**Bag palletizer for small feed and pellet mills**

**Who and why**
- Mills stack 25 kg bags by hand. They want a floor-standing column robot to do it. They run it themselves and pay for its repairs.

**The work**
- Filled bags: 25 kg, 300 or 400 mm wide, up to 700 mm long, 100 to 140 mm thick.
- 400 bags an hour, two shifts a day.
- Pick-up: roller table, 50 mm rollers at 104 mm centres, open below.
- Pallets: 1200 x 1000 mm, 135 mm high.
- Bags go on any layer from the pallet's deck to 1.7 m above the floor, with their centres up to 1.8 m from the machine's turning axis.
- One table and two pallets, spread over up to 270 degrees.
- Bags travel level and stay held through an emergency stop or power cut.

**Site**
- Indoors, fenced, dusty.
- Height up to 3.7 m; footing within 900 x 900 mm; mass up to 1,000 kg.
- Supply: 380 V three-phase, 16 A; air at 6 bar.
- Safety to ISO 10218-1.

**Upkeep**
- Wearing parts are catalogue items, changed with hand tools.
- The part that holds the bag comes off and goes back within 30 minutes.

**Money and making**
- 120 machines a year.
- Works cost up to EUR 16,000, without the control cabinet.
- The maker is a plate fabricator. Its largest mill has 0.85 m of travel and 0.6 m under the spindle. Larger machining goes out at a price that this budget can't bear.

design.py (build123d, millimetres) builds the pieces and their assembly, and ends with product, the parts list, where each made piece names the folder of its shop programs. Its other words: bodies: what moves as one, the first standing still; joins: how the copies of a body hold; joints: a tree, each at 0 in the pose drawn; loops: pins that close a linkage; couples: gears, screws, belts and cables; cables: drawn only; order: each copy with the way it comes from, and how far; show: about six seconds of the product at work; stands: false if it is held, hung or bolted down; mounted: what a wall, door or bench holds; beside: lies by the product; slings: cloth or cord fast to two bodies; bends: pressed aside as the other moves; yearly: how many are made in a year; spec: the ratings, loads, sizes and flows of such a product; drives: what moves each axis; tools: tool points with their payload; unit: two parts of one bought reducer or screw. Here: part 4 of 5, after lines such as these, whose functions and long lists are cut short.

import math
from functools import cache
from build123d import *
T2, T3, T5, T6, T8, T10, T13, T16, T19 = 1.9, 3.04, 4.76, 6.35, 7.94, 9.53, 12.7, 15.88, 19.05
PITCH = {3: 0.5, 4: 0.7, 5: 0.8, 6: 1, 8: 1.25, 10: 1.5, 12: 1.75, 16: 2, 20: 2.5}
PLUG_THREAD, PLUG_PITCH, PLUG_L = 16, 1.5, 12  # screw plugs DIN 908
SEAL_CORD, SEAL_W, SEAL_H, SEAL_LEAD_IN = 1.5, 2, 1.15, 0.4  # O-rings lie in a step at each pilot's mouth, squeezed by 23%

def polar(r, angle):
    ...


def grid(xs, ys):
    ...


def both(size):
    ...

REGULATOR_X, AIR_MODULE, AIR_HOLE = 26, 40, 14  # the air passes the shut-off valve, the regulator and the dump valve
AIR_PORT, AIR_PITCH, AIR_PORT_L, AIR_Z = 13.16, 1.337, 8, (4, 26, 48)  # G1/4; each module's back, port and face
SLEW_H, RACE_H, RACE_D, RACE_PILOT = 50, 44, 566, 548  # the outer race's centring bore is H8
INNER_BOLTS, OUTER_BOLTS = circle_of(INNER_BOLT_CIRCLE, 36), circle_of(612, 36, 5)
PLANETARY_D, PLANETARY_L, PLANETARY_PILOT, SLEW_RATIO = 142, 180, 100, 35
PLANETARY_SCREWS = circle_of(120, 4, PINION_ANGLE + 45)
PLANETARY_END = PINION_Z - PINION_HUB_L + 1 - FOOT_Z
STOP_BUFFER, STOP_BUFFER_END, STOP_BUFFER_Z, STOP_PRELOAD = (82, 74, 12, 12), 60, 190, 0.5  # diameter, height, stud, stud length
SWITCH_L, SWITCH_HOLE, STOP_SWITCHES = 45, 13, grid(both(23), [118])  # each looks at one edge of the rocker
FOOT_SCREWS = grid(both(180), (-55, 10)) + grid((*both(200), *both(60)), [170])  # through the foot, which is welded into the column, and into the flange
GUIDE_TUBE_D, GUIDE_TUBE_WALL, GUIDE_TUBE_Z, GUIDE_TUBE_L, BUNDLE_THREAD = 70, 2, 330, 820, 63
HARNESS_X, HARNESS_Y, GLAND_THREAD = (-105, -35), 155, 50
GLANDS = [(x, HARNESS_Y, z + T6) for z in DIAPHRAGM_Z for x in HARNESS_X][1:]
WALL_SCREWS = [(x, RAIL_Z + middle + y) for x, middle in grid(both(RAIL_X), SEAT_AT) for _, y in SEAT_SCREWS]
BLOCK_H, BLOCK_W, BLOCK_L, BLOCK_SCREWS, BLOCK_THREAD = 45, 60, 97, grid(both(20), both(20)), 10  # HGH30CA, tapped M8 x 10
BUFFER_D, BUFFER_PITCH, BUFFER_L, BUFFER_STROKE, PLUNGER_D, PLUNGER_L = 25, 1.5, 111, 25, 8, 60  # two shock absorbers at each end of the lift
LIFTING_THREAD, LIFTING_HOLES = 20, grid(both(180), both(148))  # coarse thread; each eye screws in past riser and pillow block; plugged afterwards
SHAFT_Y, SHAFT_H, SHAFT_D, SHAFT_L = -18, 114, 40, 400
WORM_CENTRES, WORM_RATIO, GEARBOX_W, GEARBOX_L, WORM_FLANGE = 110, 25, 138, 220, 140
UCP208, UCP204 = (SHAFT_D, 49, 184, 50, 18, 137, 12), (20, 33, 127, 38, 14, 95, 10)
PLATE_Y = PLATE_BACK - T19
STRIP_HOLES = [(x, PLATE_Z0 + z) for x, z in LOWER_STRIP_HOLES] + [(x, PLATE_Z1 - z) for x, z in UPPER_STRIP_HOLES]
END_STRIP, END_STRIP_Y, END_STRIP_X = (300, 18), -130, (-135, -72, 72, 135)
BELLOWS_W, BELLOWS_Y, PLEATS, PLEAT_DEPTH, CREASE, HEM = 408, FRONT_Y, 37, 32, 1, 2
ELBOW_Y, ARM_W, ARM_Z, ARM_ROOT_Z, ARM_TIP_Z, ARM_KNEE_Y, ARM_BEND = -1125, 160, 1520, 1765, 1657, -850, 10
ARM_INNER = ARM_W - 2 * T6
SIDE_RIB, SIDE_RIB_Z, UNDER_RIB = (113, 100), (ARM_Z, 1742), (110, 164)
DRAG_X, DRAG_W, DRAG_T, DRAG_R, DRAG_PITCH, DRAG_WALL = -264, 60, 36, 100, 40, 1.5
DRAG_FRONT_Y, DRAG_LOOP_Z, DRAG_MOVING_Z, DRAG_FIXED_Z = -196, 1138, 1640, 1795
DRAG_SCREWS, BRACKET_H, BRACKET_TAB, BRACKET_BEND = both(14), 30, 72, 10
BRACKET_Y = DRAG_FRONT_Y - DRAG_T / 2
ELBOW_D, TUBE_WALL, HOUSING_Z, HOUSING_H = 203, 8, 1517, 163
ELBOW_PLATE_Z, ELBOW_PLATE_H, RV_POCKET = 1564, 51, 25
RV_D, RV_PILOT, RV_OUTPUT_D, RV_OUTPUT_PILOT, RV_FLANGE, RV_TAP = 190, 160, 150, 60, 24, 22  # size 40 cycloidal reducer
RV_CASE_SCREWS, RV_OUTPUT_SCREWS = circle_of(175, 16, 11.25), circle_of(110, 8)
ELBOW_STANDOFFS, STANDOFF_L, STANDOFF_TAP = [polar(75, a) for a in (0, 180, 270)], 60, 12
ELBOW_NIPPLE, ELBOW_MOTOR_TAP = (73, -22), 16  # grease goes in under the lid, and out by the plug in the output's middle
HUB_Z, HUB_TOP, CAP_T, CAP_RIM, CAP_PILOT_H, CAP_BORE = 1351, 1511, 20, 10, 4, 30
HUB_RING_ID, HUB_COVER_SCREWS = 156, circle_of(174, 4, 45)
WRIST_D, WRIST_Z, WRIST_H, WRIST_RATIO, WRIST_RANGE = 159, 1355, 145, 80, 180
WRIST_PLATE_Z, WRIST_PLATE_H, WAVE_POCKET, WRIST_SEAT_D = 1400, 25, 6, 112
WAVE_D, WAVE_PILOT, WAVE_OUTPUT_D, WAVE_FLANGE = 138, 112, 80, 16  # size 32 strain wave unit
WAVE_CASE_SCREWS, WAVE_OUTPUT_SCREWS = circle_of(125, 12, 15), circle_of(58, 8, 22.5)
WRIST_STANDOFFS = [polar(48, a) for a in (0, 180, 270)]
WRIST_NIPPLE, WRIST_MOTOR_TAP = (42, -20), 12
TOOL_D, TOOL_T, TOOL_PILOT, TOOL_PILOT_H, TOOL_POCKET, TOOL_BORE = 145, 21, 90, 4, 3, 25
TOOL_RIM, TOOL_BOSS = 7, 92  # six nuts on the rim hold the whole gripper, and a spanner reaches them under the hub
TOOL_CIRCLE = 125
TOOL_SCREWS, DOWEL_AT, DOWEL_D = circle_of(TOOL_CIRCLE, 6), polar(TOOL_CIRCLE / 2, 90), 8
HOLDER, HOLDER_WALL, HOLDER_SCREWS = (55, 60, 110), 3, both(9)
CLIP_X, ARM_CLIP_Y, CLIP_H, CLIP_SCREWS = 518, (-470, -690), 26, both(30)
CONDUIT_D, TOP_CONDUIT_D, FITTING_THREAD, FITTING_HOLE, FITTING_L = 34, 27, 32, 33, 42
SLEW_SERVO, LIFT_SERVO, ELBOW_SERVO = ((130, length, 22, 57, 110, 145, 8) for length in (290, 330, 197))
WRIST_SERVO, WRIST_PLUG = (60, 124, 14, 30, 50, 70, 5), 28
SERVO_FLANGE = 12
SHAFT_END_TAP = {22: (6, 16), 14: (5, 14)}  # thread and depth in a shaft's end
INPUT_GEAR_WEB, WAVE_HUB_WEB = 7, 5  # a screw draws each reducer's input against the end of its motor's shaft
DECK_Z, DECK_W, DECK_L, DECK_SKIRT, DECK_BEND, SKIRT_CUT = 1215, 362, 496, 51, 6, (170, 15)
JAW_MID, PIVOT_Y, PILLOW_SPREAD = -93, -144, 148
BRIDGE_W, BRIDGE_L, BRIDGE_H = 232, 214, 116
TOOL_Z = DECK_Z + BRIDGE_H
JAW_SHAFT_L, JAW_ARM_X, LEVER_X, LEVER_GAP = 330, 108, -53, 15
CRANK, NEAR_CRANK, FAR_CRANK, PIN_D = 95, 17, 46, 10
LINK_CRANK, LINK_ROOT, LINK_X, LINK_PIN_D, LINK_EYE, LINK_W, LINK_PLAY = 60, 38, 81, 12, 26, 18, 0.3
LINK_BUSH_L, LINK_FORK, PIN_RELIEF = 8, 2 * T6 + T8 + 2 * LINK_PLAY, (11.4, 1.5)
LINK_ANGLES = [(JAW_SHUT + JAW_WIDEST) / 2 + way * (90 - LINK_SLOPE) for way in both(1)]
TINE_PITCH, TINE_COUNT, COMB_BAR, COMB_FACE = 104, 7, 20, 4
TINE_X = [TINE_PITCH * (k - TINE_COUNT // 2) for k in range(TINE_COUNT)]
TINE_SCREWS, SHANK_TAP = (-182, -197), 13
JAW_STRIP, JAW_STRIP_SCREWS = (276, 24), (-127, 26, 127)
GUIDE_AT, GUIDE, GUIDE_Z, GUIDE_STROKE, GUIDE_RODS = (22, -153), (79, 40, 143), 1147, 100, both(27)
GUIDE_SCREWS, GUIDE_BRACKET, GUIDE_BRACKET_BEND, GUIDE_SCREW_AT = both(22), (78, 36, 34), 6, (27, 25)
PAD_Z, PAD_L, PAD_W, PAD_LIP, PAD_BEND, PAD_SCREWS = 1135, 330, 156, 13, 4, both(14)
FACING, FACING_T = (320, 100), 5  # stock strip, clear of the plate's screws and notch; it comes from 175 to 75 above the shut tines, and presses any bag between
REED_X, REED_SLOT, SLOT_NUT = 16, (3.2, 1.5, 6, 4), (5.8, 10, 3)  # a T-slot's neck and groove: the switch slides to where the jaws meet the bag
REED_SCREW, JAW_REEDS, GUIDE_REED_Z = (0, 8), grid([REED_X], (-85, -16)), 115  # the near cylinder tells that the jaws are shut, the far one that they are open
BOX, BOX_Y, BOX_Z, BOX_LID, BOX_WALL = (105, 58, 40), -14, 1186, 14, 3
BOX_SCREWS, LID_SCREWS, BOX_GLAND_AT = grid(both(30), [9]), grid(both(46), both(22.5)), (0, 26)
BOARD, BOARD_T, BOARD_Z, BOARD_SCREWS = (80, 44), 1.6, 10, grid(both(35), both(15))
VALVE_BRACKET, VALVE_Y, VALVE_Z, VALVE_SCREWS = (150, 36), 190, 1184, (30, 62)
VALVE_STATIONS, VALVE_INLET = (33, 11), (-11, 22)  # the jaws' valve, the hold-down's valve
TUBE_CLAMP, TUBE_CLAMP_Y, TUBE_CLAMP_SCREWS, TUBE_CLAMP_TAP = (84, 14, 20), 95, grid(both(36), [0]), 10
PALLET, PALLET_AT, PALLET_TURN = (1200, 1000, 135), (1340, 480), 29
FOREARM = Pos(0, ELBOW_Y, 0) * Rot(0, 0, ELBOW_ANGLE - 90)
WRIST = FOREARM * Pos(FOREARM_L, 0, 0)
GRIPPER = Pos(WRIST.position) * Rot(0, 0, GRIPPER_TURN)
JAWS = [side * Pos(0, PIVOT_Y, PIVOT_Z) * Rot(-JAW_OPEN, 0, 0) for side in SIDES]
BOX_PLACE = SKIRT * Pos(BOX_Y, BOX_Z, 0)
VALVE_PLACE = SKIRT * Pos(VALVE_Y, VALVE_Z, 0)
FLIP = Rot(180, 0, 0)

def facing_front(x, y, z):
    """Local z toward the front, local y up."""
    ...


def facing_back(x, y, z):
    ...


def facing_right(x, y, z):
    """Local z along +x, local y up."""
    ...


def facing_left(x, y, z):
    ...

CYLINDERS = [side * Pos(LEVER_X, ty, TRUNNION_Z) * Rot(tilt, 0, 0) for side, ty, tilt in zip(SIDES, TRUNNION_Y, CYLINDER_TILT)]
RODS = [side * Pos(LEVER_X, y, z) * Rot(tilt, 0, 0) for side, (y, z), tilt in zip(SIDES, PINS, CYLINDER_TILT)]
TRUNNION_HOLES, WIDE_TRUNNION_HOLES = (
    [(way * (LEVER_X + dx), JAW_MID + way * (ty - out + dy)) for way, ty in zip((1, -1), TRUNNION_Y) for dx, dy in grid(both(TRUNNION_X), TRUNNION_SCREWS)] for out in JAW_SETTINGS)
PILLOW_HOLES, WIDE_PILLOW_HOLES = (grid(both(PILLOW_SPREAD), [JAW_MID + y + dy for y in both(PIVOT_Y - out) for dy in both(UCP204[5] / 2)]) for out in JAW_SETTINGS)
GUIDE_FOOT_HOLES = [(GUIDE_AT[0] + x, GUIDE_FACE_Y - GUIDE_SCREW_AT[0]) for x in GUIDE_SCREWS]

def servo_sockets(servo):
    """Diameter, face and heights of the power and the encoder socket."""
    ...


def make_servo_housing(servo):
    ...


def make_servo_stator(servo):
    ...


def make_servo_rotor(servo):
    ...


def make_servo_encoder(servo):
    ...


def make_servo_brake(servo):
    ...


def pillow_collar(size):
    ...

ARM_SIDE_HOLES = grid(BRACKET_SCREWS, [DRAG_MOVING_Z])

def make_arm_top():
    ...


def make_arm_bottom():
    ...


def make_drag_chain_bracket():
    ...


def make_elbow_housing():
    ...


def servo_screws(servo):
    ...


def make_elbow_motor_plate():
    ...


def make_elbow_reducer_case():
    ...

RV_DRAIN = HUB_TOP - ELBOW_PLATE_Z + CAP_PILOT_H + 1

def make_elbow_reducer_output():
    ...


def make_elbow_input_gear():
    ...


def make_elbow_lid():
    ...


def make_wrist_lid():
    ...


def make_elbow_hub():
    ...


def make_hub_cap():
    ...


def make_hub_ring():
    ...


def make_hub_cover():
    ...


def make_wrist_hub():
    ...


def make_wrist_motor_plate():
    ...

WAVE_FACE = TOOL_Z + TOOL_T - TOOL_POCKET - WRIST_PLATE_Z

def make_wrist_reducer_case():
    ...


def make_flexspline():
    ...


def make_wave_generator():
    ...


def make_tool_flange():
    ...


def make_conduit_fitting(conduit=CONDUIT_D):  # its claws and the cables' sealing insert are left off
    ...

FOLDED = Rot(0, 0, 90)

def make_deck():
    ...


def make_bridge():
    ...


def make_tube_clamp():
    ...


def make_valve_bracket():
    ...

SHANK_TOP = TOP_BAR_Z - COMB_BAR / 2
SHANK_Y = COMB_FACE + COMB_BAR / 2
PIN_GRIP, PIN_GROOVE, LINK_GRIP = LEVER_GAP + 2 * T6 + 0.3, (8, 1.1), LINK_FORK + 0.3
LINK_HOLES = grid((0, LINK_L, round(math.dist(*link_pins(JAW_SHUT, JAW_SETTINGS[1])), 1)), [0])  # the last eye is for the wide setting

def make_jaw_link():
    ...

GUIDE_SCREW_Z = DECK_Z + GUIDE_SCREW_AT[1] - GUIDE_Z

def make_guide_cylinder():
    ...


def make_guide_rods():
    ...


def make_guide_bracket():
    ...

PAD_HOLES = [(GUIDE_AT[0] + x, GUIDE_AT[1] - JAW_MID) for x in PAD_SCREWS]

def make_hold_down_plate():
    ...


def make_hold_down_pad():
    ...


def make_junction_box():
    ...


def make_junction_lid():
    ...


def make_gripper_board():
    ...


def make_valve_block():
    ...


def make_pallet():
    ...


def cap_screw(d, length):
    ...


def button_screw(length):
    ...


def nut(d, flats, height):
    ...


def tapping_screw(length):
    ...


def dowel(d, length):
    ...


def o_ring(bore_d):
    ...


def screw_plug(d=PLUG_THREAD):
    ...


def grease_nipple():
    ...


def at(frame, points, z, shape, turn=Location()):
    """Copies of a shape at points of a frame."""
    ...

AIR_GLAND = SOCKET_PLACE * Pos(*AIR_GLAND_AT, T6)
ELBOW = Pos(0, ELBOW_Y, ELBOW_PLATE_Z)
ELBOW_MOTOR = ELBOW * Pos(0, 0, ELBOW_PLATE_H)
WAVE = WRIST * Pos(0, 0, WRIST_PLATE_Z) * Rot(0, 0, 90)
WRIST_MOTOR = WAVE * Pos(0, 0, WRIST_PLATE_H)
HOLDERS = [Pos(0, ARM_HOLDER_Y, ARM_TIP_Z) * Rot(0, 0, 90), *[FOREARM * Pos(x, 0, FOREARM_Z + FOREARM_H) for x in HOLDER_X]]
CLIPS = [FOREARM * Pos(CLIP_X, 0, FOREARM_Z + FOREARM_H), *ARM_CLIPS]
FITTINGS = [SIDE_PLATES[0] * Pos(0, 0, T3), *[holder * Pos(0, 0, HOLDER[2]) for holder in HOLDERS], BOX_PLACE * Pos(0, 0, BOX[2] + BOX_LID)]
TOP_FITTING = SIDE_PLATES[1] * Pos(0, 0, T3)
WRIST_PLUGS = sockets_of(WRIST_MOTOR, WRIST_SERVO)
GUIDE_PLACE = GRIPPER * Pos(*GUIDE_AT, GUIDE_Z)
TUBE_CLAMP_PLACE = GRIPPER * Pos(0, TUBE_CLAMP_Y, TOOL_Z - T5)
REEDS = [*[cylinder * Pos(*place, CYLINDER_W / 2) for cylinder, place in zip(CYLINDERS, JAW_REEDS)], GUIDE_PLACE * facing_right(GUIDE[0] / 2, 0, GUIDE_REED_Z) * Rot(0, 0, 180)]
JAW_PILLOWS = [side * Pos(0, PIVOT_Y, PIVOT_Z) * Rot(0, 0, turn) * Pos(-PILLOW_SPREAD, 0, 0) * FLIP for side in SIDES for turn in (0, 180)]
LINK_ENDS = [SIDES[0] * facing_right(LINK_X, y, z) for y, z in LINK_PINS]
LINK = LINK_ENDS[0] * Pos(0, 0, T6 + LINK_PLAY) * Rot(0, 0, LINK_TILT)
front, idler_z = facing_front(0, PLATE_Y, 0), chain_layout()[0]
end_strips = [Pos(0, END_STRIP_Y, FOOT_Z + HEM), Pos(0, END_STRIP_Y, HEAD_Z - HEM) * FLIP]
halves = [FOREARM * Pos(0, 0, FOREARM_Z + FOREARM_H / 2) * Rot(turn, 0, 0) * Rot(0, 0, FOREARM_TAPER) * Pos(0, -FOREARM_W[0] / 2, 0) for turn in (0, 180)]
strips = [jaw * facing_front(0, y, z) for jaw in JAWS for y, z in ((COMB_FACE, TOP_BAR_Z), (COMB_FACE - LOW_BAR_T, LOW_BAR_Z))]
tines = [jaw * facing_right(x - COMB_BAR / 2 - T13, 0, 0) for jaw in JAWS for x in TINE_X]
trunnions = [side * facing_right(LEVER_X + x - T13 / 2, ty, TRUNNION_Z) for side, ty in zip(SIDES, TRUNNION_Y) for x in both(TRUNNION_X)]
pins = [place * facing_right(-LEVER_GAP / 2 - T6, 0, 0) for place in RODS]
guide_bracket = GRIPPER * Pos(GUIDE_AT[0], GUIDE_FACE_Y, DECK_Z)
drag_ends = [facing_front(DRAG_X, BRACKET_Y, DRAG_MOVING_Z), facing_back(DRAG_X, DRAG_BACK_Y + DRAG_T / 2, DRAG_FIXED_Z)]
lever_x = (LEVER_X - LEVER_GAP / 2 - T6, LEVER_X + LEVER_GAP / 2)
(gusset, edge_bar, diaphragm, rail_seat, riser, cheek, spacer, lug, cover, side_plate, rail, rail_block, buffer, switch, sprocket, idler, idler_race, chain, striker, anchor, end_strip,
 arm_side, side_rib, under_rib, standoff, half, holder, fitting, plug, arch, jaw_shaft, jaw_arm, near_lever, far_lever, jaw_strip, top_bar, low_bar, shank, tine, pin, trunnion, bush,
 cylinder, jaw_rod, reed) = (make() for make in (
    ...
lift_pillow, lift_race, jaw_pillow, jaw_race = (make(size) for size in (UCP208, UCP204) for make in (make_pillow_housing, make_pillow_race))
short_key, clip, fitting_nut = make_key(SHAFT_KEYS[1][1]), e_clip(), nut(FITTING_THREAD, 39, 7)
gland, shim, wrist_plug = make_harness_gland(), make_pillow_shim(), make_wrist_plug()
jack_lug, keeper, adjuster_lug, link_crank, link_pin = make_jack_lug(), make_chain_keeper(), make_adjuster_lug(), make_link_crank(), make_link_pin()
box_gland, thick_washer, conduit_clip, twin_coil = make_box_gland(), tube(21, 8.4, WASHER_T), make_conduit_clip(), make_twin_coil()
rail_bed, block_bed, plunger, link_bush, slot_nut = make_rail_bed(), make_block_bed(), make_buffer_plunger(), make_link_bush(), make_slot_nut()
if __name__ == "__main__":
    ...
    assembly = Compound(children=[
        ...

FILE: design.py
        *at(front, STRIP_HOLES, HEM + T3, button_screw(16)),  # Strip screw
        *[place * end_strip for place in end_strips],  # End strip
        *[screw for place in end_strips for screw in at(place, grid(END_STRIP_X, [0]), T3, button_screw(16))],  # End strip screw
        *[facing_right(x, 0, 0) * arm_side for x in (-ARM_W / 2, ARM_INNER / 2)],  # Arm side
        make_arm_top(),  # Arm top-1
        Pos(0, 0, ARM_Z) * make_arm_bottom(),  # Arm bottom-1
        *[Pos(0, PLATE_Y, z + T10 / 2) * Rot(0, turn, 0) * Pos(ARM_W / 2, 0, T10 / 2) * FLIP * side_rib for z in SIDE_RIB_Z for turn in (180, 0)],  # Side rib
        *[facing_right(x, PLATE_Y, ARM_Z) * Rot(0, 0, 180) * under_rib for x in (-ARM_W / 2, ARM_W / 2 - T10)],  # Under rib
        Plane((-ARM_W / 2, BRACKET_Y, DRAG_MOVING_Z), (0, 0, 1), (0, -1, 0)).location * make_drag_chain_bracket(),  # Drag chain bracket-1
        *[facing_left(-ARM_W / 2 - T8, y, z) * cap_screw(6, 16) for y, z in ARM_SIDE_HOLES],  # Bracket screw
        *[screw for end in drag_ends for screw in at(end, grid(DRAG_SCREWS, [0]), T8, button_screw(16))],  # Drag chain screw
        *[part for end in drag_ends for part in at(end, grid(DRAG_SCREWS, [0]), -DRAG_WALL, nut(5, 8, 4.7), FLIP)],  # Drag chain nut
        Pos(0, ELBOW_Y, HOUSING_Z) * make_elbow_housing(),  # Elbow housing-1
        ELBOW * make_elbow_motor_plate(),  # Elbow motor plate-1
        ELBOW * make_elbow_reducer_case(),  # Elbow reducer case-1
        FOREARM * Pos(0, 0, ELBOW_PLATE_Z) * make_elbow_reducer_output(),  # Elbow reducer output-1
        ELBOW * make_elbow_input_gear(),  # Elbow input gear-1
        ELBOW_MOTOR * Pos(0, 0, -ELBOW_SERVO[3] - INPUT_GEAR_WEB) * FLIP * cap_screw(6, 20),  # Input gear screw-1
        FOREARM * Pos(0, 0, ELBOW_PLATE_Z + RV_DRAIN) * FLIP * screw_plug(),  # Screw plug-3
        ELBOW * Pos(0, 0, SEAL_H / 2) * o_ring(RV_PILOT),  # Elbow case seal-1
        ELBOW_MOTOR * Pos(0, 0, -SEAL_H / 2) * o_ring(ELBOW_SERVO[4]),  # Elbow motor seal-1
        ELBOW_MOTOR * Pos(*ELBOW_NIPPLE, 0) * grease_nipple(),  # Grease nipple-1
        *at(ELBOW, RV_CASE_SCREWS, -RV_FLANGE, cap_screw(8, 40), FLIP),  # Elbow case screw
        ELBOW_MOTOR * make_servo_housing(ELBOW_SERVO),  # Elbow motor housing-1
        ELBOW_MOTOR * make_servo_stator(ELBOW_SERVO),  # Elbow motor stator-1
        ELBOW_MOTOR * make_servo_rotor(ELBOW_SERVO),  # Elbow motor rotor-1
        ELBOW_MOTOR * make_servo_encoder(ELBOW_SERVO),  # Elbow motor encoder-1
        ELBOW_MOTOR * make_servo_brake(ELBOW_SERVO),  # Elbow motor brake-1
        *[part for motor, points in ((ELBOW_MOTOR, ELBOW_STANDOFFS), (WRIST_MOTOR, WRIST_STANDOFFS)) for part in at(motor, points, 0, standoff)],  # Standoff
        ELBOW_MOTOR * Pos(0, 0, STANDOFF_L) * make_elbow_lid(),  # Elbow lid-1
        *[screw for motor, points in ((ELBOW_MOTOR, ELBOW_STANDOFFS), (WRIST_MOTOR, WRIST_STANDOFFS)) for screw in at(motor, points, STANDOFF_L + T2, button_screw(10))],  # Lid screw
        FOREARM * Pos(0, 0, HUB_Z) * make_elbow_hub(),  # Elbow hub-1
        FOREARM * Pos(0, 0, HUB_TOP - CAP_T) * make_hub_cap(),  # Hub cap-1
        *at(FOREARM, RV_OUTPUT_SCREWS, HUB_TOP - CAP_T, cap_screw(12, 40), FLIP),  # Elbow output screw
        FOREARM * Pos(0, 0, HUB_Z + T2) * make_hub_ring(),  # Hub ring-1
        FOREARM * Pos(0, 0, HUB_Z) * make_hub_cover(),  # Hub cover-1
        *at(FOREARM, HUB_COVER_SCREWS, HUB_Z, button_screw(8), FLIP),  # Hub cover screw
        *[place * half for place in halves],  # Forearm half
        WRIST * Pos(0, 0, WRIST_Z) * make_wrist_hub(),  # Wrist hub-1
        WAVE * make_wrist_motor_plate(),  # Wrist motor plate-1
        WAVE * make_wrist_reducer_case(),  # Wrist reducer case-1
        GRIPPER * Pos(0, 0, WRIST_PLATE_Z) * make_flexspline(),  # Flexspline-1
        WAVE * make_wave_generator(),  # Wave generator-1
        WRIST_MOTOR * Pos(0, 0, -WRIST_SERVO[3] - WAVE_HUB_WEB) * FLIP * cap_screw(5, 16),  # Wave generator screw-1
        GRIPPER * Pos(0, 0, WRIST_PLATE_Z + WAVE_FACE) * FLIP * screw_plug(),  # Screw plug-4
        WAVE * Pos(0, 0, SEAL_H / 2) * o_ring(WAVE_PILOT),  # Wrist case seal-1
        WRIST_MOTOR * Pos(0, 0, -SEAL_H / 2) * o_ring(WRIST_SERVO[4]),  # Wrist motor seal-1
        WRIST_MOTOR * Pos(*WRIST_NIPPLE, 0) * grease_nipple(),  # Grease nipple-2
        *at(WAVE, WAVE_CASE_SCREWS, -WAVE_FLANGE, cap_screw(6, 30), FLIP),  # Wrist case screw
        WRIST_MOTOR * make_servo_housing(WRIST_SERVO),  # Wrist motor housing-1
        WRIST_MOTOR * make_servo_stator(WRIST_SERVO),  # Wrist motor stator-1
        WRIST_MOTOR * make_servo_rotor(WRIST_SERVO),  # Wrist motor rotor-1
        WRIST_MOTOR * make_servo_encoder(WRIST_SERVO),  # Wrist motor encoder-1
        WRIST_MOTOR * make_servo_brake(WRIST_SERVO),  # Wrist motor brake-1
        *at(WRIST_MOTOR, servo_screws(WRIST_SERVO), SERVO_FLANGE, cap_screw(5, 20)),  # Wrist motor screw
        WRIST_MOTOR * Pos(0, 0, STANDOFF_L) * make_wrist_lid(),  # Wrist lid-1
        *[place * wrist_plug for place in WRIST_PLUGS],  # Wrist plug
        *[place * holder for place in HOLDERS],  # Conduit holder
        *[screw for place in HOLDERS for screw in at(place, grid([0], HOLDER_SCREWS), HOLDER_WALL, cap_screw(5, 8))],  # Holder screw
        *[place * conduit_clip for place in CLIPS],  # Conduit clip

        *[screw for place in CLIPS for screw in at(place, grid([0], CLIP_SCREWS), 3, cap_screw(5, 8))],  # Holder screw
        *[place * fitting for place in FITTINGS],  # Conduit fitting
        TOP_FITTING * make_conduit_fitting(TOP_CONDUIT_D),  # Top fitting-1
        *[place * Pos(0, 0, -wall) * FLIP * fitting_nut for place, wall in zip([*FITTINGS, TOP_FITTING], (T3, HOLDER_WALL, HOLDER_WALL, HOLDER_WALL, BOX_WALL, T3))],  # Fitting nut
        GRIPPER * Pos(0, 0, TOOL_Z) * make_tool_flange(),  # Tool flange-1
        *at(GRIPPER, WAVE_OUTPUT_SCREWS, TOOL_Z - TOOL_PILOT_H, cap_screw(8, 35), FLIP),  # Wrist output screw
        GRIPPER * Pos(*DOWEL_AT, TOOL_Z - 5) * dowel(DOWEL_D, 12),  # Dowel-1
        *at(GRIPPER, TOOL_SCREWS, TOOL_Z - T5, cap_screw(8, 20), FLIP),  # Tool screw
        *[GRIPPER * Rot(0, 0, 60 * k) * Pos(TOOL_CIRCLE / 2, 0, TOOL_Z + TOOL_RIM) * nut(8, 13, 6.8) for k in range(len(TOOL_SCREWS))],  # Tool nut
        GRIPPER * Pos(0, 0, DECK_Z) * FOLDED * make_deck(),  # Deck-1
        GRIPPER * Pos(0, 0, DECK_Z) * FOLDED * make_bridge(),  # Bridge-1
        *[GRIPPER * facing_front(0, y, DECK_Z) * arch for y in (-BRIDGE_L / 2, BRIDGE_L / 2 + T6)],  # Arch
        VALVE_PLACE * make_valve_bracket(),  # Valve bracket-1
        TUBE_CLAMP_PLACE * make_tube_clamp(),  # Tube clamp-1
        *at(TUBE_CLAMP_PLACE, TUBE_CLAMP_SCREWS, T5, button_screw(12)),  # Tube clamp screw
        *[place * jaw_pillow for place in JAW_PILLOWS],  # Jaw pillow block
        *[place * jaw_race for place in JAW_PILLOWS],  # Jaw bearing race
        *at(GRIPPER, PILLOW_HOLES, DECK_Z, cap_screw(10, 30)),  # Jaw pillow screw
        *at(GRIPPER, PILLOW_HOLES, DECK_Z - T5 - UCP204[4], nut(10, 16, 8.4), FLIP),  # Jaw pillow nut
        *[jaw * jaw_shaft for jaw in JAWS],  # Jaw shaft
        *[jaw * facing_right(x - T6 / 2, 0, 0) * jaw_arm for jaw in JAWS for x in both(JAW_ARM_X)],  # Jaw arm
        *[JAWS[0] * facing_right(x, 0, 0) * near_lever for x in lever_x],  # Near lever
        *[JAWS[1] * facing_right(x, 0, 0) * far_lever for x in lever_x],  # Far lever
        *[place * jaw_strip for place in strips],  # Jaw strip
        *[place * top_bar for place in strips[::2]],  # Top bar
        *[place * low_bar for place in strips[1::2]],  # Low bar
        *[screw for place in strips for screw in at(place, grid(JAW_STRIP_SCREWS, [0]), T5, cap_screw(6, 12))],  # Comb screw
        *[jaw * Pos(x, SHANK_Y, SHANK_TOP) * shank for jaw in JAWS for x in TINE_X],  # Shank
        *[screw for jaw in JAWS for screw in at(jaw, grid(TINE_X, [SHANK_Y]), SHANK_TOP + COMB_BAR, button_screw(30))],  # Shank screw
        *[place * tine for place in tines],  # Tine
        *[screw for place in tines for screw in at(place, grid([SHANK_Y], TINE_SCREWS), 0, button_screw(30), FLIP)],  # Tine screw
        *[place * cylinder for place in CYLINDERS],  # Jaw cylinder
        *[place * jaw_rod for place in RODS],  # Jaw cylinder rod
        *[place * trunnion for place in trunnions],  # Trunnion block
        *[place * Pos(0, 0, (T13 - 12) / 2) * bush for place in trunnions],  # Trunnion bush
        *at(GRIPPER, TRUNNION_HOLES, DECK_Z - T5, cap_screw(6, 16), FLIP),  # Trunnion screw
        *[place * pin for place in pins],  # Lever pin
        *[place * Pos(0, 0, PIN_GRIP + 0.05) * Rot(0, 0, -90) * clip for place in pins],  # Pin clip
        *[jaw * facing_right(x + dx, 0, 0) * Rot(0, 0, angle) * link_crank for jaw, x, angle in zip(JAWS, (LINK_X, -LINK_X - LINK_FORK), LINK_ANGLES) for dx in (0, LINK_FORK - T6)],  # Link crank
        *[place * link_pin for place in LINK_ENDS],  # Link pin
        LINK * make_jaw_link(),  # Jaw link-1
        *at(LINK, LINK_HOLES, (T8 - LINK_BUSH_L) / 2, link_bush),  # Link bush
        *[place * Pos(0, 0, LINK_GRIP + 0.05) * Rot(0, 0, turn) * clip for place, turn in zip(LINK_ENDS, both(-90))],  # Pin clip
        GUIDE_PLACE * make_guide_cylinder(),  # Hold-down cylinder-1
        GUIDE_PLACE * make_guide_rods(),  # Hold-down rods-1
        *[place * reed for place in REEDS],  # Reed switch
        *[place * Pos(*REED_SCREW, 5) * cap_screw(3, 10) for place in REEDS],  # Reed screw
        *[place * Pos(*REED_SCREW, -REED_SLOT[1] - SLOT_NUT[2]) * slot_nut for place in REEDS[:2]],  # Slot nut
        guide_bracket * make_guide_bracket(),  # Hold-down bracket-1
        *[guide_bracket * facing_front(x, -T5, GUIDE_SCREW_AT[1]) * button_screw(10) for x in GUIDE_SCREWS],  # Hold-down screw
        *at(GRIPPER, GUIDE_FOOT_HOLES, DECK_Z + T5, button_screw(10)),  # Hold-down screw
        GRIPPER * Pos(0, JAW_MID, PAD_Z) * make_hold_down_plate(),  # Hold-down plate-1
        GRIPPER * Pos(0, JAW_MID, PAD_Z - T3 - FACING_T) * make_hold_down_pad(),  # Hold-down pad-1
        *at(GRIPPER * Pos(0, JAW_MID, 0), PAD_HOLES, PAD_Z - T3, button_screw(10), FLIP),  # Hold-down screw
        VALVE_PLACE * Pos(0, 0, T5) * make_valve_block(),  # Valve block-1
        *[VALVE_PLACE * Pos(0, 0, T5 + z) * twin_coil for z in VALVE_STATIONS],  # Twin coil
        *at(VALVE_PLACE, grid(VALVE_SCREWS, [0]), T5 + 44, cap_screw(4, 50)),  # Valve screw
        BOX_PLACE * make_junction_box(),  # Junction box-1
        *at(BOX_PLACE, BOX_SCREWS, BOX_WALL, cap_screw(4, 8)),  # Box screw
        BOX_PLACE * Pos(0, 0, BOARD_Z) * make_gripper_board(),  # Gripper board-1
        *at(BOX_PLACE, BOARD_SCREWS, BOARD_Z + BOARD_T, tapping_screw(9.5)),  # Board screw
        BOX_PLACE * facing_back(BOX_GLAND_AT[0], BOX[1] / 2, BOX_GLAND_AT[1]) * box_gland,  # Box gland-1
        AIR_GLAND * box_gland,  # Box gland-2
        BOX_PLACE * Pos(0, 0, BOX[2]) * make_junction_lid(),  # Junction lid-1
        *at(BOX_PLACE, LID_SCREWS, BOX[2] + 4, tapping_screw(13)),  # Junction lid screw
        Pos(*PALLET_AT, 0) * Rot(0, 0, PALLET_TURN) * make_pallet(),  # Pallet-1
    ])


# The product
def copies(name, last=1, first=1):
    return [f"{name}-{k}" for k in range(first, last + 1)]


def one_each(*names):
    return [f"{name}-1" for name in names]


def made(material, finish, *names):
    return {name: {"folder": name.lower().replace(" ", "_").replace("-", "_"), "material": material, "finish": finish} for name in names}


def bought(name, material, finish, grams, threads=(), **more):
    return {"bought": name, "material": material, "finish": finish, "grams": grams, **({"threads": list(threads)} if threads else {}), **more}


def thread(d, start, end, male=False, pitch=None):
    return {"male": male, "d": d, "pitch": pitch or PITCH[d], "from": list(start), "to": list(end)}


def tapped(d, points, z0, z1):
    return [thread(d, (x, y, z0), (x, y, z1)) for x, y in points]


def plug_seat(z):
    return [thread(PLUG_THREAD, (0, 0, z), (0, 0, z + PLUG_L + 3), pitch=PLUG_PITCH)]


def side_port(way, length):
    """An air module's thread: a nipple stands out by length, and a port goes in."""
    return thread(AIR_PORT, *[(way * (AIR_MODULE / 2 + x), 0, AIR_Z[1]) for x in (0, length)], length > 0, AIR_PITCH)


def face_port(length, male):
    return thread(AIR_PORT, (0, 0, AIR_Z[2]), (0, 0, AIR_Z[2] - length), male, AIR_PITCH)


def servo_pieces(axis, name, servo, housing, stator, rotor, encoder, brake):
    d, face, heights = servo_sockets(servo)
    sockets = [thread(d, (0, face, z), (0, face - 12, z), True, 1) for z in heights]
    screw, depth = SHAFT_END_TAP[servo[2]]
    return {f"{axis} motor housing": bought(name, "aluminium", "#2b2e33 paint", housing, sockets), f"{axis} motor stator": bought(name, "steel", "copper", stator),
            f"{axis} motor rotor": bought(name, "steel", "steel", rotor, tapped(screw, [(0, 0)], -servo[3], depth - servo[3])),
            f"{axis} motor encoder": bought(name, "PC", "green plastic", encoder), f"{axis} motor brake": bought(name, "steel", "blackened steel", brake)}


def spot(frame, x=0, y=0, z=0):
    return list((frame * Pos(x, y, z)).position)


def way(frame, x=0, y=0, z=0):
    return list(Vector(spot(frame, x, y, z)) - frame.position)


def put(names, direction=None, travel=60, **more):
    step = {"put": [names] if isinstance(names, str) else list(names), **more}
    return {**step, "from": list(direction), "travel": travel} if direction else step


def group(name, steps, direction=None, travel=60, **more):
    return [{"group": name, "steps": steps}, put(f"@{name}", direction, travel, **more)]


def welds(name, *others):
    return [[name, other, "weld"] for other in others]


def route(*points):
    """(body, place, direction) points; one that is given no direction heads between its neighbours."""
    places, laid = [Vector(p[1]) for p in points], []
    for k, point in enumerate(points):
        legs = [(b - a).normalized() for a, b in zip(places[max(k - 1, 0):k + 1], places[max(k - 1, 0) + 1:k + 2])]
        laid.append((point[0], places[k], Vector(point[2] if len(point) > 2 else sum(legs, Vector())).normalized()))
    return laid


def on(body, frame, *points):
    """Points of a frame as (x, y, z) or (x, y, z, direction), for a route."""
    return [(body, spot(frame, *p[:3]), *[way(frame, *d) for d in p[3:]]) for p in points]


def strand(line, r, angle):
    """One cable of a bundle, beside the bundle's middle line."""
    laid, side = [], Vector(1, 2, 3)
    u, v = polar(r, angle)
    for body, place, heading in line:
        side = (side - heading * side.dot(heading)).normalized()
        laid.append((body, place + side * u + heading.cross(side) * v, heading))
    return laid


def cable(d, finish, *points):
    return {"d": d, "finish": finish, "through": [[body, list(place), list(heading)] for body, place, heading in route(*points)]}


STEEL, STAINLESS, ALUMINIUM = "mild steel S235", "stainless steel 304", "aluminium 6061-T6"
STRONG_STEEL, RUBBER = "structural steel S355", "rubber NR"
BLUE, BLACK = "#3d9be9 paint", "#17181a paint"
UP, DOWN, LEFT, RIGHT, FRONT, BACK = (0, 0, 1), (0, 0, -1), (-1, 0, 0), (1, 0, 0), (0, -1, 0), (0, 1, 0)
SLEWING_RING = "four-point ball slewing ring 640 x 50, sealed, internal gear m6 z80, centring bore 548"
PLANETARY_NAME = "planetary reducer 142, two stages, 35:1"
GEARBOX_NAME = "worm gearbox 110, 25:1, hollow shaft 40"
RV_NAME = "cycloidal reducer 40E, 105:1, with main bearings and lip seal"
WAVE_NAME = "strain wave reducer 32, 80:1, with sealed crossed-roller bearing"
SERVO_NAME = "AC servo motor {}, shaft seal, safety absolute encoder, thermal protector, 24 V spring brake {} N m"
RAIL_NAME = "linear guide HGR30 x 2360 with HGH30CA blocks"
IDLER_NAME = "idler sprocket 16A, 13 teeth, on a sealed ball bearing"
CYLINDER_NAME = "compact air cylinder 50 x 80, 6 bar, with trunnions, rod eye, switch slot and flow controls"
GUIDE_NAME = "guided air cylinder 20 x 100, 6 bar, with flow controls"
VALVE_NAME = "valve manifold with two 5/3 closed-centre solenoid valves (one with twin outlets) and bleed buttons, 24 V 3 W, push-in 8"
BUFFER_NAME = "self-compensating hydraulic shock absorber M25 x 1.5, stroke 25, 136 J, for 100 to 400 kg"
BED_NAME = "steel-filled epoxy casting resin for bedding, poured round its setting shims"
PIN_NAME = "headed hinge pin {} x {:.1f}, hardened stainless steel, with groove for clip DIN 6799-8, catalogue item ordered by length"
SWITCH_NAME = "fail-safe inductive proximity switch M12, flush, range {}, 24 V, two monitored outputs that are on while it {}"
BELLOWS_NAME = f"pleated bellows of 0.2 coated cloth on 0.5 stiffeners, {BELLOWS_W} wide, {PLEATS} pleats of {PLEAT_DEPTH}, 78 shut and 2072 open"
FITTING_THREADS = [thread(FITTING_THREAD, (0, 0, 0), (0, 0, -12), True, 1.5)]
STANDARD = {  # screws in metal go in with medium threadlocker
    "Anchor stud": "ROD M16x90", "Anchor washer": "ISO7089 M16", "Anchor nut": "ISO4032 M16", "Earth bolt": "ISO4017 M12x20", "Earth washer": "ISO7089 M12",
    "Socket plate screw": "ISO7380 M5x16", "Socket screw": "ISO4762 M4x12", "Regulator screw": "ISO4762 M5x10", "Inner race screw": "ISO4762 M12x50", "Flange screw": "ISO4762 M12x35",
    "Cover screw": "ISO7380 M5x8", "Side plate screw": "ISO7380 M5x10", "Slew reducer screw": "ISO4762 M10x35", "Pinion screw": "ISO4762 M12x30",
    "Motor screw": "ISO4762 M8x25", "Switch nut": "ISO4035 M12x1", "Rail screw": "ISO4762 M8x25", "Idler bolt": "ISO4017 M20x70",
    "Idler washer": "ISO7089 M20", "Idler nut": "ISO4032 M20", "Gearbox screw": "ISO4762 M10x35", "Sprocket set screw": "ISO4026 M8x12", "Lift pillow bolt": "ISO4017 M12x40",
    "Race set screw": "ISO4026 M6x6", "Block screw": "ISO4762 M8x30", "Anchor screw": "ISO4762 M8x35", "Strip screw": "ISO7380 M5x16", "End strip screw": "ISO7380 M5x16",
    "Bracket screw": "ISO4762 M6x16", "Drag chain screw": "ISO7380 M5x16", "Drag chain nut": "ISO4032 M5", "Reed screw": "ISO4762 M3x10", "Elbow case screw": "ISO4762 M8x40", "Lid screw": "ISO7380 M5x10",
    "Elbow output screw": "ISO4762 M12x40", "Hub cover screw": "ISO7380 M5x8", "Wrist case screw": "ISO4762 M6x30", "Wrist motor screw": "ISO4762 M5x20",
    "Holder screw": "ISO4762 M5x8", "Wrist output screw": "ISO4762 M8x35", "Dowel": "ISO2338 8x12", "Tool screw": "ISO4762 M8x20", "Jaw pillow screw": "ISO4762 M10x30",
    "Jaw pillow nut": "ISO4032 M10", "Comb screw": "ISO4762 M6x12", "Tine screw": "ISO7380 M5x30", "Trunnion screw": "ISO4762 M6x16", "Pin clip": "DIN6799 8",
    "Hold-down screw": "ISO7380 M5x10", "Valve screw": "ISO4762 M4x50", "Box screw": "ISO4762 M4x8", "Board screw": "TAPPING 2.9x9.5", "Junction lid screw": "TAPPING 2.9x13",
    "Rocker clip": "DIN6799 12", "Jack screw": "ISO4017 M10x100", "Jack nut": "ISO4032 M10", "Keeper screw": "ISO4762 M5x30", "Adjuster screw": "ISO4762 M8x35",
    "Input gear screw": "ISO4762 M6x20", "Wave generator screw": "ISO4762 M5x16", "Tool nut": "ISO4032 M8",
    "Foot screw": "ISO4762 M12x35", "Seat screw": "ISO4762 M8x20", "Shank screw": "ISO7380 M5x30", "Tube clamp screw": "ISO7380 M5x12",
    **{name: f"ORING {d}x{SEAL_CORD}" for name, d in (("Elbow case seal", RV_PILOT), ("Elbow motor seal", ELBOW_SERVO[4]), ("Wrist case seal", WAVE_PILOT), ("Wrist motor seal", WRIST_SERVO[4]))}}

PLATING = {
    **dict.fromkeys(("Anchor stud", "Anchor washer", "Anchor nut"), "#b5a468 zinc steel"),
    **dict.fromkeys(("Flange screw", "Block screw", "Anchor screw", "Strip screw", "Side plate screw", "Cover screw", "Drag chain screw", "Bracket screw", "Jaw pillow screw", "Comb screw",
                     "Tine screw", "Hold-down screw", "Trunnion screw", "Tool screw", "Shank screw", "Tube clamp screw"), "zinc steel")}


def pillow_pieces(axis, name, size, grams):
    collar = [thread(6, (pillow_collar(size), size[0] / 2 + 7, 0), (pillow_collar(size), size[0] / 2, 0))]
    return {f"{axis} pillow block": bought(name, "cast iron", "#2a5f8f paint" if size == UCP208 else "#16263f paint", 0.7 * grams), f"{axis} bearing race": bought(name, "steel", "steel", 0.3 * grams, collar)}


PIECES = {
    **made(STEEL, BLACK, "Floor plate", "Drum", "Gusset", "Window frame", "Socket plate", "Drum ring", "Lower strip", "Upper strip", "End strip", "Drag chain bracket", "Conduit holder"),
    **made(STEEL, BLUE, "Column flange", "Stop block", "Column shell", "Edge bar", "Rail wall", "Diaphragm", "Top plate", "Riser", "Idler cheek", "Buffer lug", "Drag chain lug",
           "Service cover", "Side plate", "Carriage plate", "Striker", "Arm side", "Arm top", "Arm bottom", "Side rib", "Under rib", "Elbow housing", "Elbow motor plate", "Elbow lid",
           "Elbow hub", "Hub cap", "Hub ring", "Hub cover", "Forearm half", "Wrist hub", "Wrist motor plate", "Wrist lid", "Deck", "Bridge", "Arch", "Valve bracket"),
    **made(STEEL, "zinc steel", "End washer", "Idler spacer", "Tool flange"),
    **made("steel C45", "blackened steel", "Cross shaft", "Chain anchor"),
    **made("case-hardening steel 16MnCr5", "steel", "Slew pinion"),
    **made(STAINLESS, "stainless steel", "Jaw shaft", "Jaw arm", "Near lever", "Far lever", "Jaw strip", "Hold-down bracket", "Hold-down plate"),
    **made(ALUMINIUM, "aluminium", "Top bar", "Low bar", "Shank", "Tine", "Trunnion block"),
    **made("FR4", "green plastic", "Gripper board"),
    **made(STEEL, BLACK, "Stop cheek", "Stop seat", "Harness stool"),
    **made(STEEL, BLUE, "Guide tube", "Jack lug", "Adjuster lug"),
    **made(STRONG_STEEL, "zinc steel", "Stop rocker", "Chain keeper", "Jaw link"),
    **made("steel C45", "zinc steel", "Rocker pin"),
    **made(STAINLESS, "stainless steel", "Link crank"),
    **made(STEEL, BLUE, "Column foot", "Switch flag"),
    **made(STEEL, "blackened steel", "Rail seat"),
    **{name: {"bought": standard, **({"finish": PLATING[name]} if name in PLATING else {})} for name, standard in STANDARD.items()},
    **servo_pieces("Slew", SERVO_NAME.format("130, 380 V 2.3 kW, 11 N m, 2000 rpm", 16), SLEW_SERVO, 3100, 4950, 2750, 200, 2200),
    **servo_pieces("Lift", SERVO_NAME.format("130, 380 V 3.1 kW, 14.8 N m, 2000 rpm", 16), LIFT_SERVO, 3900, 6400, 3500, 200, 2200),
    **servo_pieces("Elbow", SERVO_NAME.format("130, 380 V 1.5 kW, 6 N m, 2500 rpm", 8), ELBOW_SERVO, 1800, 2850, 1600, 150, 1500),
    **servo_pieces("Wrist", SERVO_NAME.format("60, 220 V 0.4 kW, 1.27 N m, 3000 rpm", 1.3), WRIST_SERVO, 680, 290, 310, 20, 200),
    **pillow_pieces("Lift", "pillow block ball bearing UCP208", UCP208, 1900),
    **pillow_pieces("Jaw", "pillow block ball bearing UCP204", UCP204, 660),
    "Motor plug": bought("keyed circular motor plug with coupling nut, 500 V 25 A", "aluminium", "#3a3d40 paint", 70, [thread(20, (0, 0, -11), (0, 0, 0), pitch=1)]),
    "Wrist plug": bought("keyed circular motor plug M12 with coupling nut, 250 V 12 A", "aluminium", "#3a3d40 paint", 20, [thread(12, (0, 0, -9), (0, 0, 0), pitch=1)]),
    "Slewing ring inner race": bought(SLEWING_RING, "steel", "steel", 22000),
    "Slewing ring outer race": bought(SLEWING_RING, "steel", "steel", 22500, tapped(12, OUTER_BOLTS, SLEW_H, SLEW_H - 28)),
    "Slew reducer case": bought(PLANETARY_NAME, "steel", "#2b2e33 paint", 9500, tapped(10, PLANETARY_SCREWS, 0, 22) + tapped(8, servo_screws(SLEW_SERVO), PLANETARY_L, PLANETARY_L - 20)),
    "Slew reducer output": bought(PLANETARY_NAME, "steel", "steel", 5000, tapped(12, [(0, 0)], PLANETARY_END, PLANETARY_END + 28)),
    "Slew reducer sun": bought(PLANETARY_NAME, "steel", "steel", 700),
    "Lift gearbox case": bought(GEARBOX_NAME, "cast iron", "#33373c paint", 22000, [thread(8, (x, WORM_FLANGE, WORM_CENTRES + z), (x, WORM_FLANGE - 15, WORM_CENTRES + z)) for x, z in servo_screws(LIFT_SERVO)]),
    "Lift gearbox end cover": bought(GEARBOX_NAME, "cast iron", "#b4b2a8 paint", 1200),
    "Lift gearbox cap": bought(GEARBOX_NAME, "steel", "#7c7d78 paint", 40),
    "Worm wheel": bought(GEARBOX_NAME, "bronze", "bronze", 8500),
    "Worm": bought(GEARBOX_NAME, "steel", "steel", 2200),
    "Elbow reducer case": bought(RV_NAME, "steel", "blackened steel", 3200),
    "Elbow reducer output": bought(RV_NAME, "steel", "steel", 5700, tapped(12, RV_OUTPUT_SCREWS, HUB_TOP - ELBOW_PLATE_Z, HUB_TOP - ELBOW_PLATE_Z + 24) + plug_seat(RV_DRAIN)),
    "Elbow input gear": bought(RV_NAME, "steel", "steel", 450),
    "Wrist reducer case": bought(WAVE_NAME, "steel", "blackened steel", 1900),
    "Flexspline": bought(WAVE_NAME, "steel", "steel", 1000, tapped(8, WAVE_OUTPUT_SCREWS, WAVE_FACE, WAVE_FACE + 18) + plug_seat(WAVE_FACE)),
    "Wave generator": bought(WAVE_NAME, "steel", "steel", 300),
    "Rail": bought(RAIL_NAME, "steel", "steel", 10500),
    "Rail block": bought(RAIL_NAME, "steel", "steel", 880, tapped(8, BLOCK_SCREWS, BLOCK_H, BLOCK_H - BLOCK_THREAD)),
    "Chain": bought("roller chain 16A, 224 links, one of a matched pair", "steel", "steel", 14800),
    "Sprocket": bought("sprocket 16A, 21 hardened teeth, bore 40 with keyway", "steel", "blackened steel", 3000, [thread(8, (27, 35, 0), (27, SHAFT_D / 2, 0))]),
    "Idler": bought(IDLER_NAME, "steel", "blackened steel", 800),
    "Idler race": bought(IDLER_NAME, "steel", "steel", 80),
    "Pillow shim": bought("shim pack for pillow block UCP208, 1 mm in leaves of 0.05 to 0.5", "stainless steel", "stainless steel", 70),
    "Anchor screw washer": bought("thick washer DIN 7349 8.4 x 21 x 4, 300 HV", "steel", "zinc steel", 9),
    "Gearbox key": bought("parallel key DIN 6885 A 12 x 8 x 110", "steel", "steel", 80),
    "Sprocket key": bought("parallel key DIN 6885 A 12 x 8 x 40", "steel", "steel", 28),
    "Foot bed": bought(BED_NAME, "epoxy resin", BLUE, 560),
    "Rail bed": bought(BED_NAME + ", under a rail seat", "epoxy resin", "dark grey plastic", 210),
    "Block bed": bought(BED_NAME + ", on a rail block", "epoxy resin", "dark grey plastic", 32),
    "Buffer": bought(BUFFER_NAME, "steel", "blackened steel", 270, [thread(BUFFER_D, (0, 0, -BUFFER_STROKE), (0, 0, -BUFFER_STROKE - BUFFER_L), True, BUFFER_PITCH)]),
    "Buffer plunger": bought(BUFFER_NAME, "steel", "chrome", 24),
    "Buffer nut": bought("lock nut M25 x 1.5", "steel", "blackened steel", 18, [thread(BUFFER_D, (0, 0, 0), (0, 0, 8), pitch=BUFFER_PITCH)]),
    "Stop buffer": bought("elastomer profile damper 82 x 74 with M12 stud, stroke 35, 680 J, 920 J in an emergency", "TPU", "black plastic", 260, [thread(STOP_BUFFER[2], (0, 0, 0), (0, 0, -STOP_BUFFER[3]), True)]),
    "Screw plug": bought("screw plug DIN 908 M16 x 1.5 with bonded seal", "steel", "zinc steel", 22, [thread(PLUG_THREAD, (0, 0, 0), (0, 0, -PLUG_L), True, PLUG_PITCH)]),
    "Lifting plug": bought(f"blanking plug M{LIFTING_THREAD}, coarse thread, with hexagon socket", "PA6", "black plastic", 5, [thread(LIFTING_THREAD, (0, 0, 0), (0, 0, -PLUG_L), True)]),
    "Grease nipple": bought("grease nipple DIN 71412 A M6 x 1", "steel", "zinc steel", 3, [thread(6, (0, 0, 0), (0, 0, -5.5), True)]),
    **{name: bought(SWITCH_NAME.format(*kind), "brass", "nickel", 35, [thread(12, (0, 0, 0), (0, 0, SWITCH_L), True, 1)])
       for name, kind in (("Proximity switch", ("2 (1.6 assured)", "sees steel")), ("Lift switch", ("4 (3.2 assured)", "is clear")))},
    "Lower bellows": bought(BELLOWS_NAME, "fabric", "#26282c fabric", 1000),
    "Upper bellows": bought(BELLOWS_NAME + ", for the top", "fabric", "#26282c fabric", 1000),
    "Drag chain": bought("nylon drag chain 28 x 50, R100, 37 links, with end brackets", "PA6", "black plastic", 700, flexible=True),
    "Standoff": bought("hexagon standoff M5 x 60, male and female", "steel", "zinc steel", 26, [thread(5, (0, 0, 0), (0, 0, -8), True), *tapped(5, [(0, 0)], STANDOFF_L, STANDOFF_L - 12)]),
    "Conduit fitting": bought("conduit fitting M32 for corrugated conduit 34.5", "PA6", "#2b2e33 plastic", 35, FITTING_THREADS),
    "Top fitting": bought("conduit fitting M32 for corrugated conduit 27, grey", "PA6", "light grey plastic", 35, FITTING_THREADS),
    "Harness gland": bought("split cable gland M50, multi-hole insert", "PA6", "black plastic", 60, [thread(GLAND_THREAD, (0, 0, 0), (0, 0, -15), True, 1.5)]),
    "Gland nut": bought("split lock nut M50 x 1.5", "PA6", "black plastic", 12, [thread(GLAND_THREAD, (0, 0, 0), (0, 0, 8), pitch=1.5)]),
    "Bundle gland": bought("split cable gland M63, multi-hole insert", "PA6", "black plastic", 90, [thread(BUNDLE_THREAD, (0, 0, 0), (0, 0, -15), True, 1.5)]),
    "Bundle nut": bought("split lock nut M63 x 1.5", "PA6", "black plastic", 18, [thread(BUNDLE_THREAD, (0, 0, 0), (0, 0, 8), pitch=1.5)]),
    "Edge bush": bought("push-in cable bush with rounded mouth, for tube 70 x 2", "PA6", "black plastic", 22),
    "Conduit clip": bought("saddle clip for corrugated conduit 34.5", "PA6", "#55606a plastic", 15),
    "Fitting nut": bought("lock nut M32 x 1.5", "PA6", "black plastic", 6, [thread(FITTING_THREAD, (0, 0, 0), (0, 0, 7), pitch=1.5)]),
    "Supply socket": bought("keyed modular socket 24B, 500 V, with 40 A motor contacts, signal contacts and earth", "aluminium", "grey paint", 420),
    "Filter regulator": bought("filter-regulator G1/4, 10 bar, with gauge and bracket", "aluminium", "light grey paint", 380, [side_port(way, -AIR_PORT_L - 3) for way in both(1)]),
    "Shut-off valve": bought("lockable exhausting shut-off valve G1/4, 10 bar", "aluminium", "light grey paint", 190, [side_port(-1, AIR_PORT_L)]),
    "Dump valve": bought("monitored soft-start dump valve G1/4, 10 bar, 24 V 3 W", "aluminium", "light grey paint", 340, [side_port(1, AIR_PORT_L), face_port(AIR_PORT_L + 3, False)]),
    "Pressure switch": bought("pressure switch G1/4, 10 bar, 24 V PNP", "PA6", "black plastic", 50, [face_port(AIR_PORT_L, True)]),
    "Jaw cylinder": bought(CYLINDER_NAME, "aluminium", "#1c2230 paint", 850),
    "Jaw cylinder rod": bought(CYLINDER_NAME, "steel", "chrome", 330),
    "Reed switch": bought("reed switch for air cylinders, 24 V, two wires", "PA6", "black plastic", 5),
    "Slot nut": bought("slot nut M3 for a cylinder's switch slot", "steel", "zinc steel", 1, tapped(3, [(0, 0)], SLOT_NUT[2], 0)),
    "Link bush": bought("PTFE-lined wrapped bush 12 x 14 x 8, runs dry", "bronze", "bronze", 3),
    "Lever pin": bought(PIN_NAME.format(PIN_D, PIN_GRIP), "stainless steel", "stainless steel", 26),
    "Link pin": bought(PIN_NAME.format(LINK_PIN_D, LINK_GRIP), "stainless steel", "stainless steel", 26),
    "Hold-down pad": bought(f"self-adhesive rubber strip {FACING[1]} x {FACING_T}, cut to {FACING[0]}", RUBBER, "black rubber", 180),
    "Tube clamp": bought("clamp bar for six tubes of 8, with two M5 inserts", "PA6", "white plastic", 22, tapped(5, TUBE_CLAMP_SCREWS, 0, -TUBE_CLAMP_TAP)),
    "Trunnion bush": bought("wrapped bronze bush 12 x 14 x 12", "bronze", "bronze", 4),
    "Hold-down cylinder": bought(GUIDE_NAME, "aluminium", "aluminium", 950, [
        *[thread(5, (x, -GUIDE[1] / 2, GUIDE_SCREW_Z), (x, 10 - GUIDE[1] / 2, GUIDE_SCREW_Z)) for x in GUIDE_SCREWS],
        thread(3, *[(GUIDE[0] / 2 - depth, 0, GUIDE_REED_Z - REED_SCREW[1]) for depth in (0, 6)])]),
    "Hold-down rods": bought(GUIDE_NAME, "steel", "chrome", 580, tapped(5, grid(PAD_SCREWS, [0]), PAD_Z - GUIDE_Z, -2)),

    "Valve block": bought(VALVE_NAME, "aluminium", "#dcdcd6 paint", 520),
    "Twin coil": bought(VALVE_NAME, "PA6", "black plastic", 130),
    "Junction box": bought("junction box 105 x 58 x 54, IP65, base", "ABS", "#e4e2dc plastic", 65, [thread(20, *[(BOX_GLAND_AT[0], BOX[1] / 2 - depth, BOX_GLAND_AT[1]) for depth in (0, BOX_WALL)], pitch=1.5)]),
    "Junction lid": bought("lid of junction box 105 x 58", "ABS", "#e4e2dc plastic", 30),
    "Box gland": bought("cable gland M20, multi-hole insert", "PA6", "white plastic", 10, [thread(20, (0, 0, 0), (0, 0, -4), True, 1.5)]),
    "Pallet": bought("plastic pallet 1200 x 1000 x 135", "HDPE", "#12386b plastic", 16000, prop=True),
}


def servo_case(axis):
    return one_each(f"{axis} motor housing", f"{axis} motor stator", f"{axis} motor encoder", f"{axis} motor brake")


def share(name, count, k):
    """The k-th set of count copies."""
    return copies(name, count * (k + 1), count * k + 1)


def jaw_frame(k):
    return [*share("Jaw shaft", 1, k), *share("Jaw arm", 2, k), *copies(("Near lever", "Far lever")[k], 2), *share("Jaw strip", 2, k)]


def jaw_copies(k):
    counts = {"Top bar": 1, "Low bar": 1, "Comb screw": 6, "Shank": TINE_COUNT, "Tine": TINE_COUNT, "Tine screw": 2 * TINE_COUNT, "Jaw bearing race": 2, "Lever pin": 1, "Pin clip": 1,
              "Link crank": 2, "Link pin": 1, "Shank screw": TINE_COUNT}
    return jaw_frame(k) + share("Race set screw", 2, k + 1) + share("Pin clip", 1, k + 2) + [copy for name, count in counts.items() for copy in share(name, count, k)]


BODIES = {
    "base": ["Floor plate-1"],
    "stop rocker": ["Stop rocker-1"],
    "column": [
        *one_each("Slewing ring outer race", "Column flange", "Foot bed", "Column foot", "Column shell", "Rail wall", "Top plate", "Drag chain lug", "Slew reducer case", "Stop block", "Lift gearbox case",
                  "Lift gearbox end cover", "Lift gearbox cap", "Guide tube", "Lower bellows", "Upper bellows", "Drag chain", "Conduit fitting", "Top fitting", "Fitting nut"),
        *servo_case("Slew"), *servo_case("Lift"), "Fitting nut-6", *share("Drag chain screw", 2, 1), *share("Drag chain nut", 2, 1),
        "Bundle gland-2", "Bundle nut-2", *copies("Lift switch", 2), *copies("Switch nut", 6, 3),
        *[copy for name in ("Edge bar", "Riser", "Idler cheek", "Buffer lug", "Side plate", "Rail", "Idler race", "Idler spacer", "Idler bolt", "Idler washer", "Idler nut",
                            "Lift pillow block", "Pillow shim", "Chain", "End strip", "Edge bush", "Jack lug", "Jack screw", "Jack nut", "Screw plug") for copy in copies(name, 2)],
        *[copy for name, count in (("Flange screw", 36), ("Rail seat", 6), ("Diaphragm", 3), ("Service cover", 3), ("Cover screw", 18), ("Side plate screw", 8), ("Slew reducer screw", 4), ("Motor screw", 8),
                                   ("Motor plug", 4), ("Rail screw", 60), ("Buffer", 4), ("Buffer plunger", 4), ("Buffer nut", 4), ("Gearbox screw", 4), ("Lift pillow bolt", 4),
                                   ("Foot screw", len(FOOT_SCREWS)), ("Rail bed", 6), ("Seat screw", len(WALL_SCREWS)), ("Lifting plug", len(LIFTING_HOLES)),
                                   ("End strip screw", 8), ("Harness gland", len(GLANDS)), ("Gland nut", len(GLANDS))) for copy in copies(name, count)]],
    "slew pinion": one_each("Slew pinion", "Slew reducer output", "End washer", "Pinion screw"),
    "slew rotor": one_each("Slew motor rotor", "Slew reducer sun"),
    "lift shaft": [*one_each("Cross shaft", "Worm wheel", "Gearbox key"), *[copy for name in ("Sprocket key", "Sprocket", "Sprocket set screw", "Lift bearing race", "Race set screw") for copy in copies(name, 2)]],
    "lift rotor": one_each("Lift motor rotor", "Worm"),
    "left idler": ["Idler-1"],
    "right idler": ["Idler-2"],
    "carriage": [
        *one_each("Carriage plate", "Lower strip", "Upper strip", "Arm top", "Arm bottom", "Drag chain bracket", "Elbow housing", "Elbow motor plate", "Elbow reducer case", "Elbow lid", "Conduit holder"),
        *servo_case("Elbow"), *share("Motor screw", 4, 2), *share("Motor plug", 2, 2), "Conduit fitting-2", "Fitting nut-2", *one_each("Elbow case seal", "Elbow motor seal", "Grease nipple"),
        "Switch flag-1", *copies("Block bed", 4), *copies("Conduit clip", 3, 2), *copies("Holder screw", 12, 9),
        *[copy for name, count in (("Rail block", 4), ("Block screw", 16), ("Striker", 2), ("Chain anchor", 2), ("Anchor screw", 6), ("Strip screw", 15), ("Arm side", 2), ("Side rib", 4),
                                   ("Anchor screw washer", 6), ("Chain keeper", 2), ("Keeper screw", 4), ("Adjuster lug", 2), ("Adjuster screw", 2),
                                   ("Under rib", 2), ("Bracket screw", 2), ("Drag chain screw", 2), ("Drag chain nut", 2), ("Elbow case screw", 16), ("Standoff", 3), ("Lid screw", 3), ("Holder screw", 2)) for copy in copies(name, count)]],
    "elbow rotor": one_each("Elbow motor rotor", "Elbow input gear", "Input gear screw"),
    "forearm": [
        *one_each("Elbow hub", "Elbow reducer output", "Hub cap", "Hub ring", "Hub cover", "Wrist hub", "Wrist motor plate", "Wrist reducer case", "Wrist lid"), *servo_case("Wrist"),
        *one_each("Wrist case seal", "Wrist motor seal"), "Grease nipple-2", "Screw plug-3",
        *copies("Elbow output screw", 8), *copies("Hub cover screw", 4), *copies("Forearm half", 2), *copies("Wrist case screw", 12), *copies("Wrist motor screw", 4), *copies("Wrist plug", 2), *share("Standoff", 3, 1),
        *share("Lid screw", 3, 1), *copies("Conduit holder", 3, 2), *copies("Holder screw", 8, 3), "Conduit clip-1", *share("Conduit fitting", 2, 1), *share("Fitting nut", 2, 1)],
    "wrist rotor": one_each("Wrist motor rotor", "Wave generator", "Wave generator screw"),
    "gripper": [
        *one_each("Tool flange", "Flexspline", "Dowel", "Deck", "Bridge", "Valve bracket", "Hold-down cylinder", "Hold-down bracket", "Valve block", "Junction box",
                  "Gripper board", "Box gland", "Junction lid", "Tube clamp"), "Screw plug-4", "Conduit fitting-5", "Fitting nut-5", "Reed switch-3", "Reed screw-3",
        *[copy for name, count in (("Wrist output screw", 8), ("Tool screw", 6), ("Arch", 2), ("Jaw pillow block", 4), ("Jaw pillow screw", 8), ("Jaw pillow nut", 8), ("Trunnion block", 4),
                                   ("Trunnion bush", 4), ("Trunnion screw", 8), ("Hold-down screw", 4), ("Tool nut", 6), ("Valve screw", 2), ("Box screw", 2), ("Board screw", 4),
                                   ("Junction lid screw", 4), ("Twin coil", 2), ("Tube clamp screw", 2)) for copy in copies(name, count)]],
    "hold-down": [*one_each("Hold-down rods", "Hold-down plate", "Hold-down pad"), *share("Hold-down screw", 2, 2)],
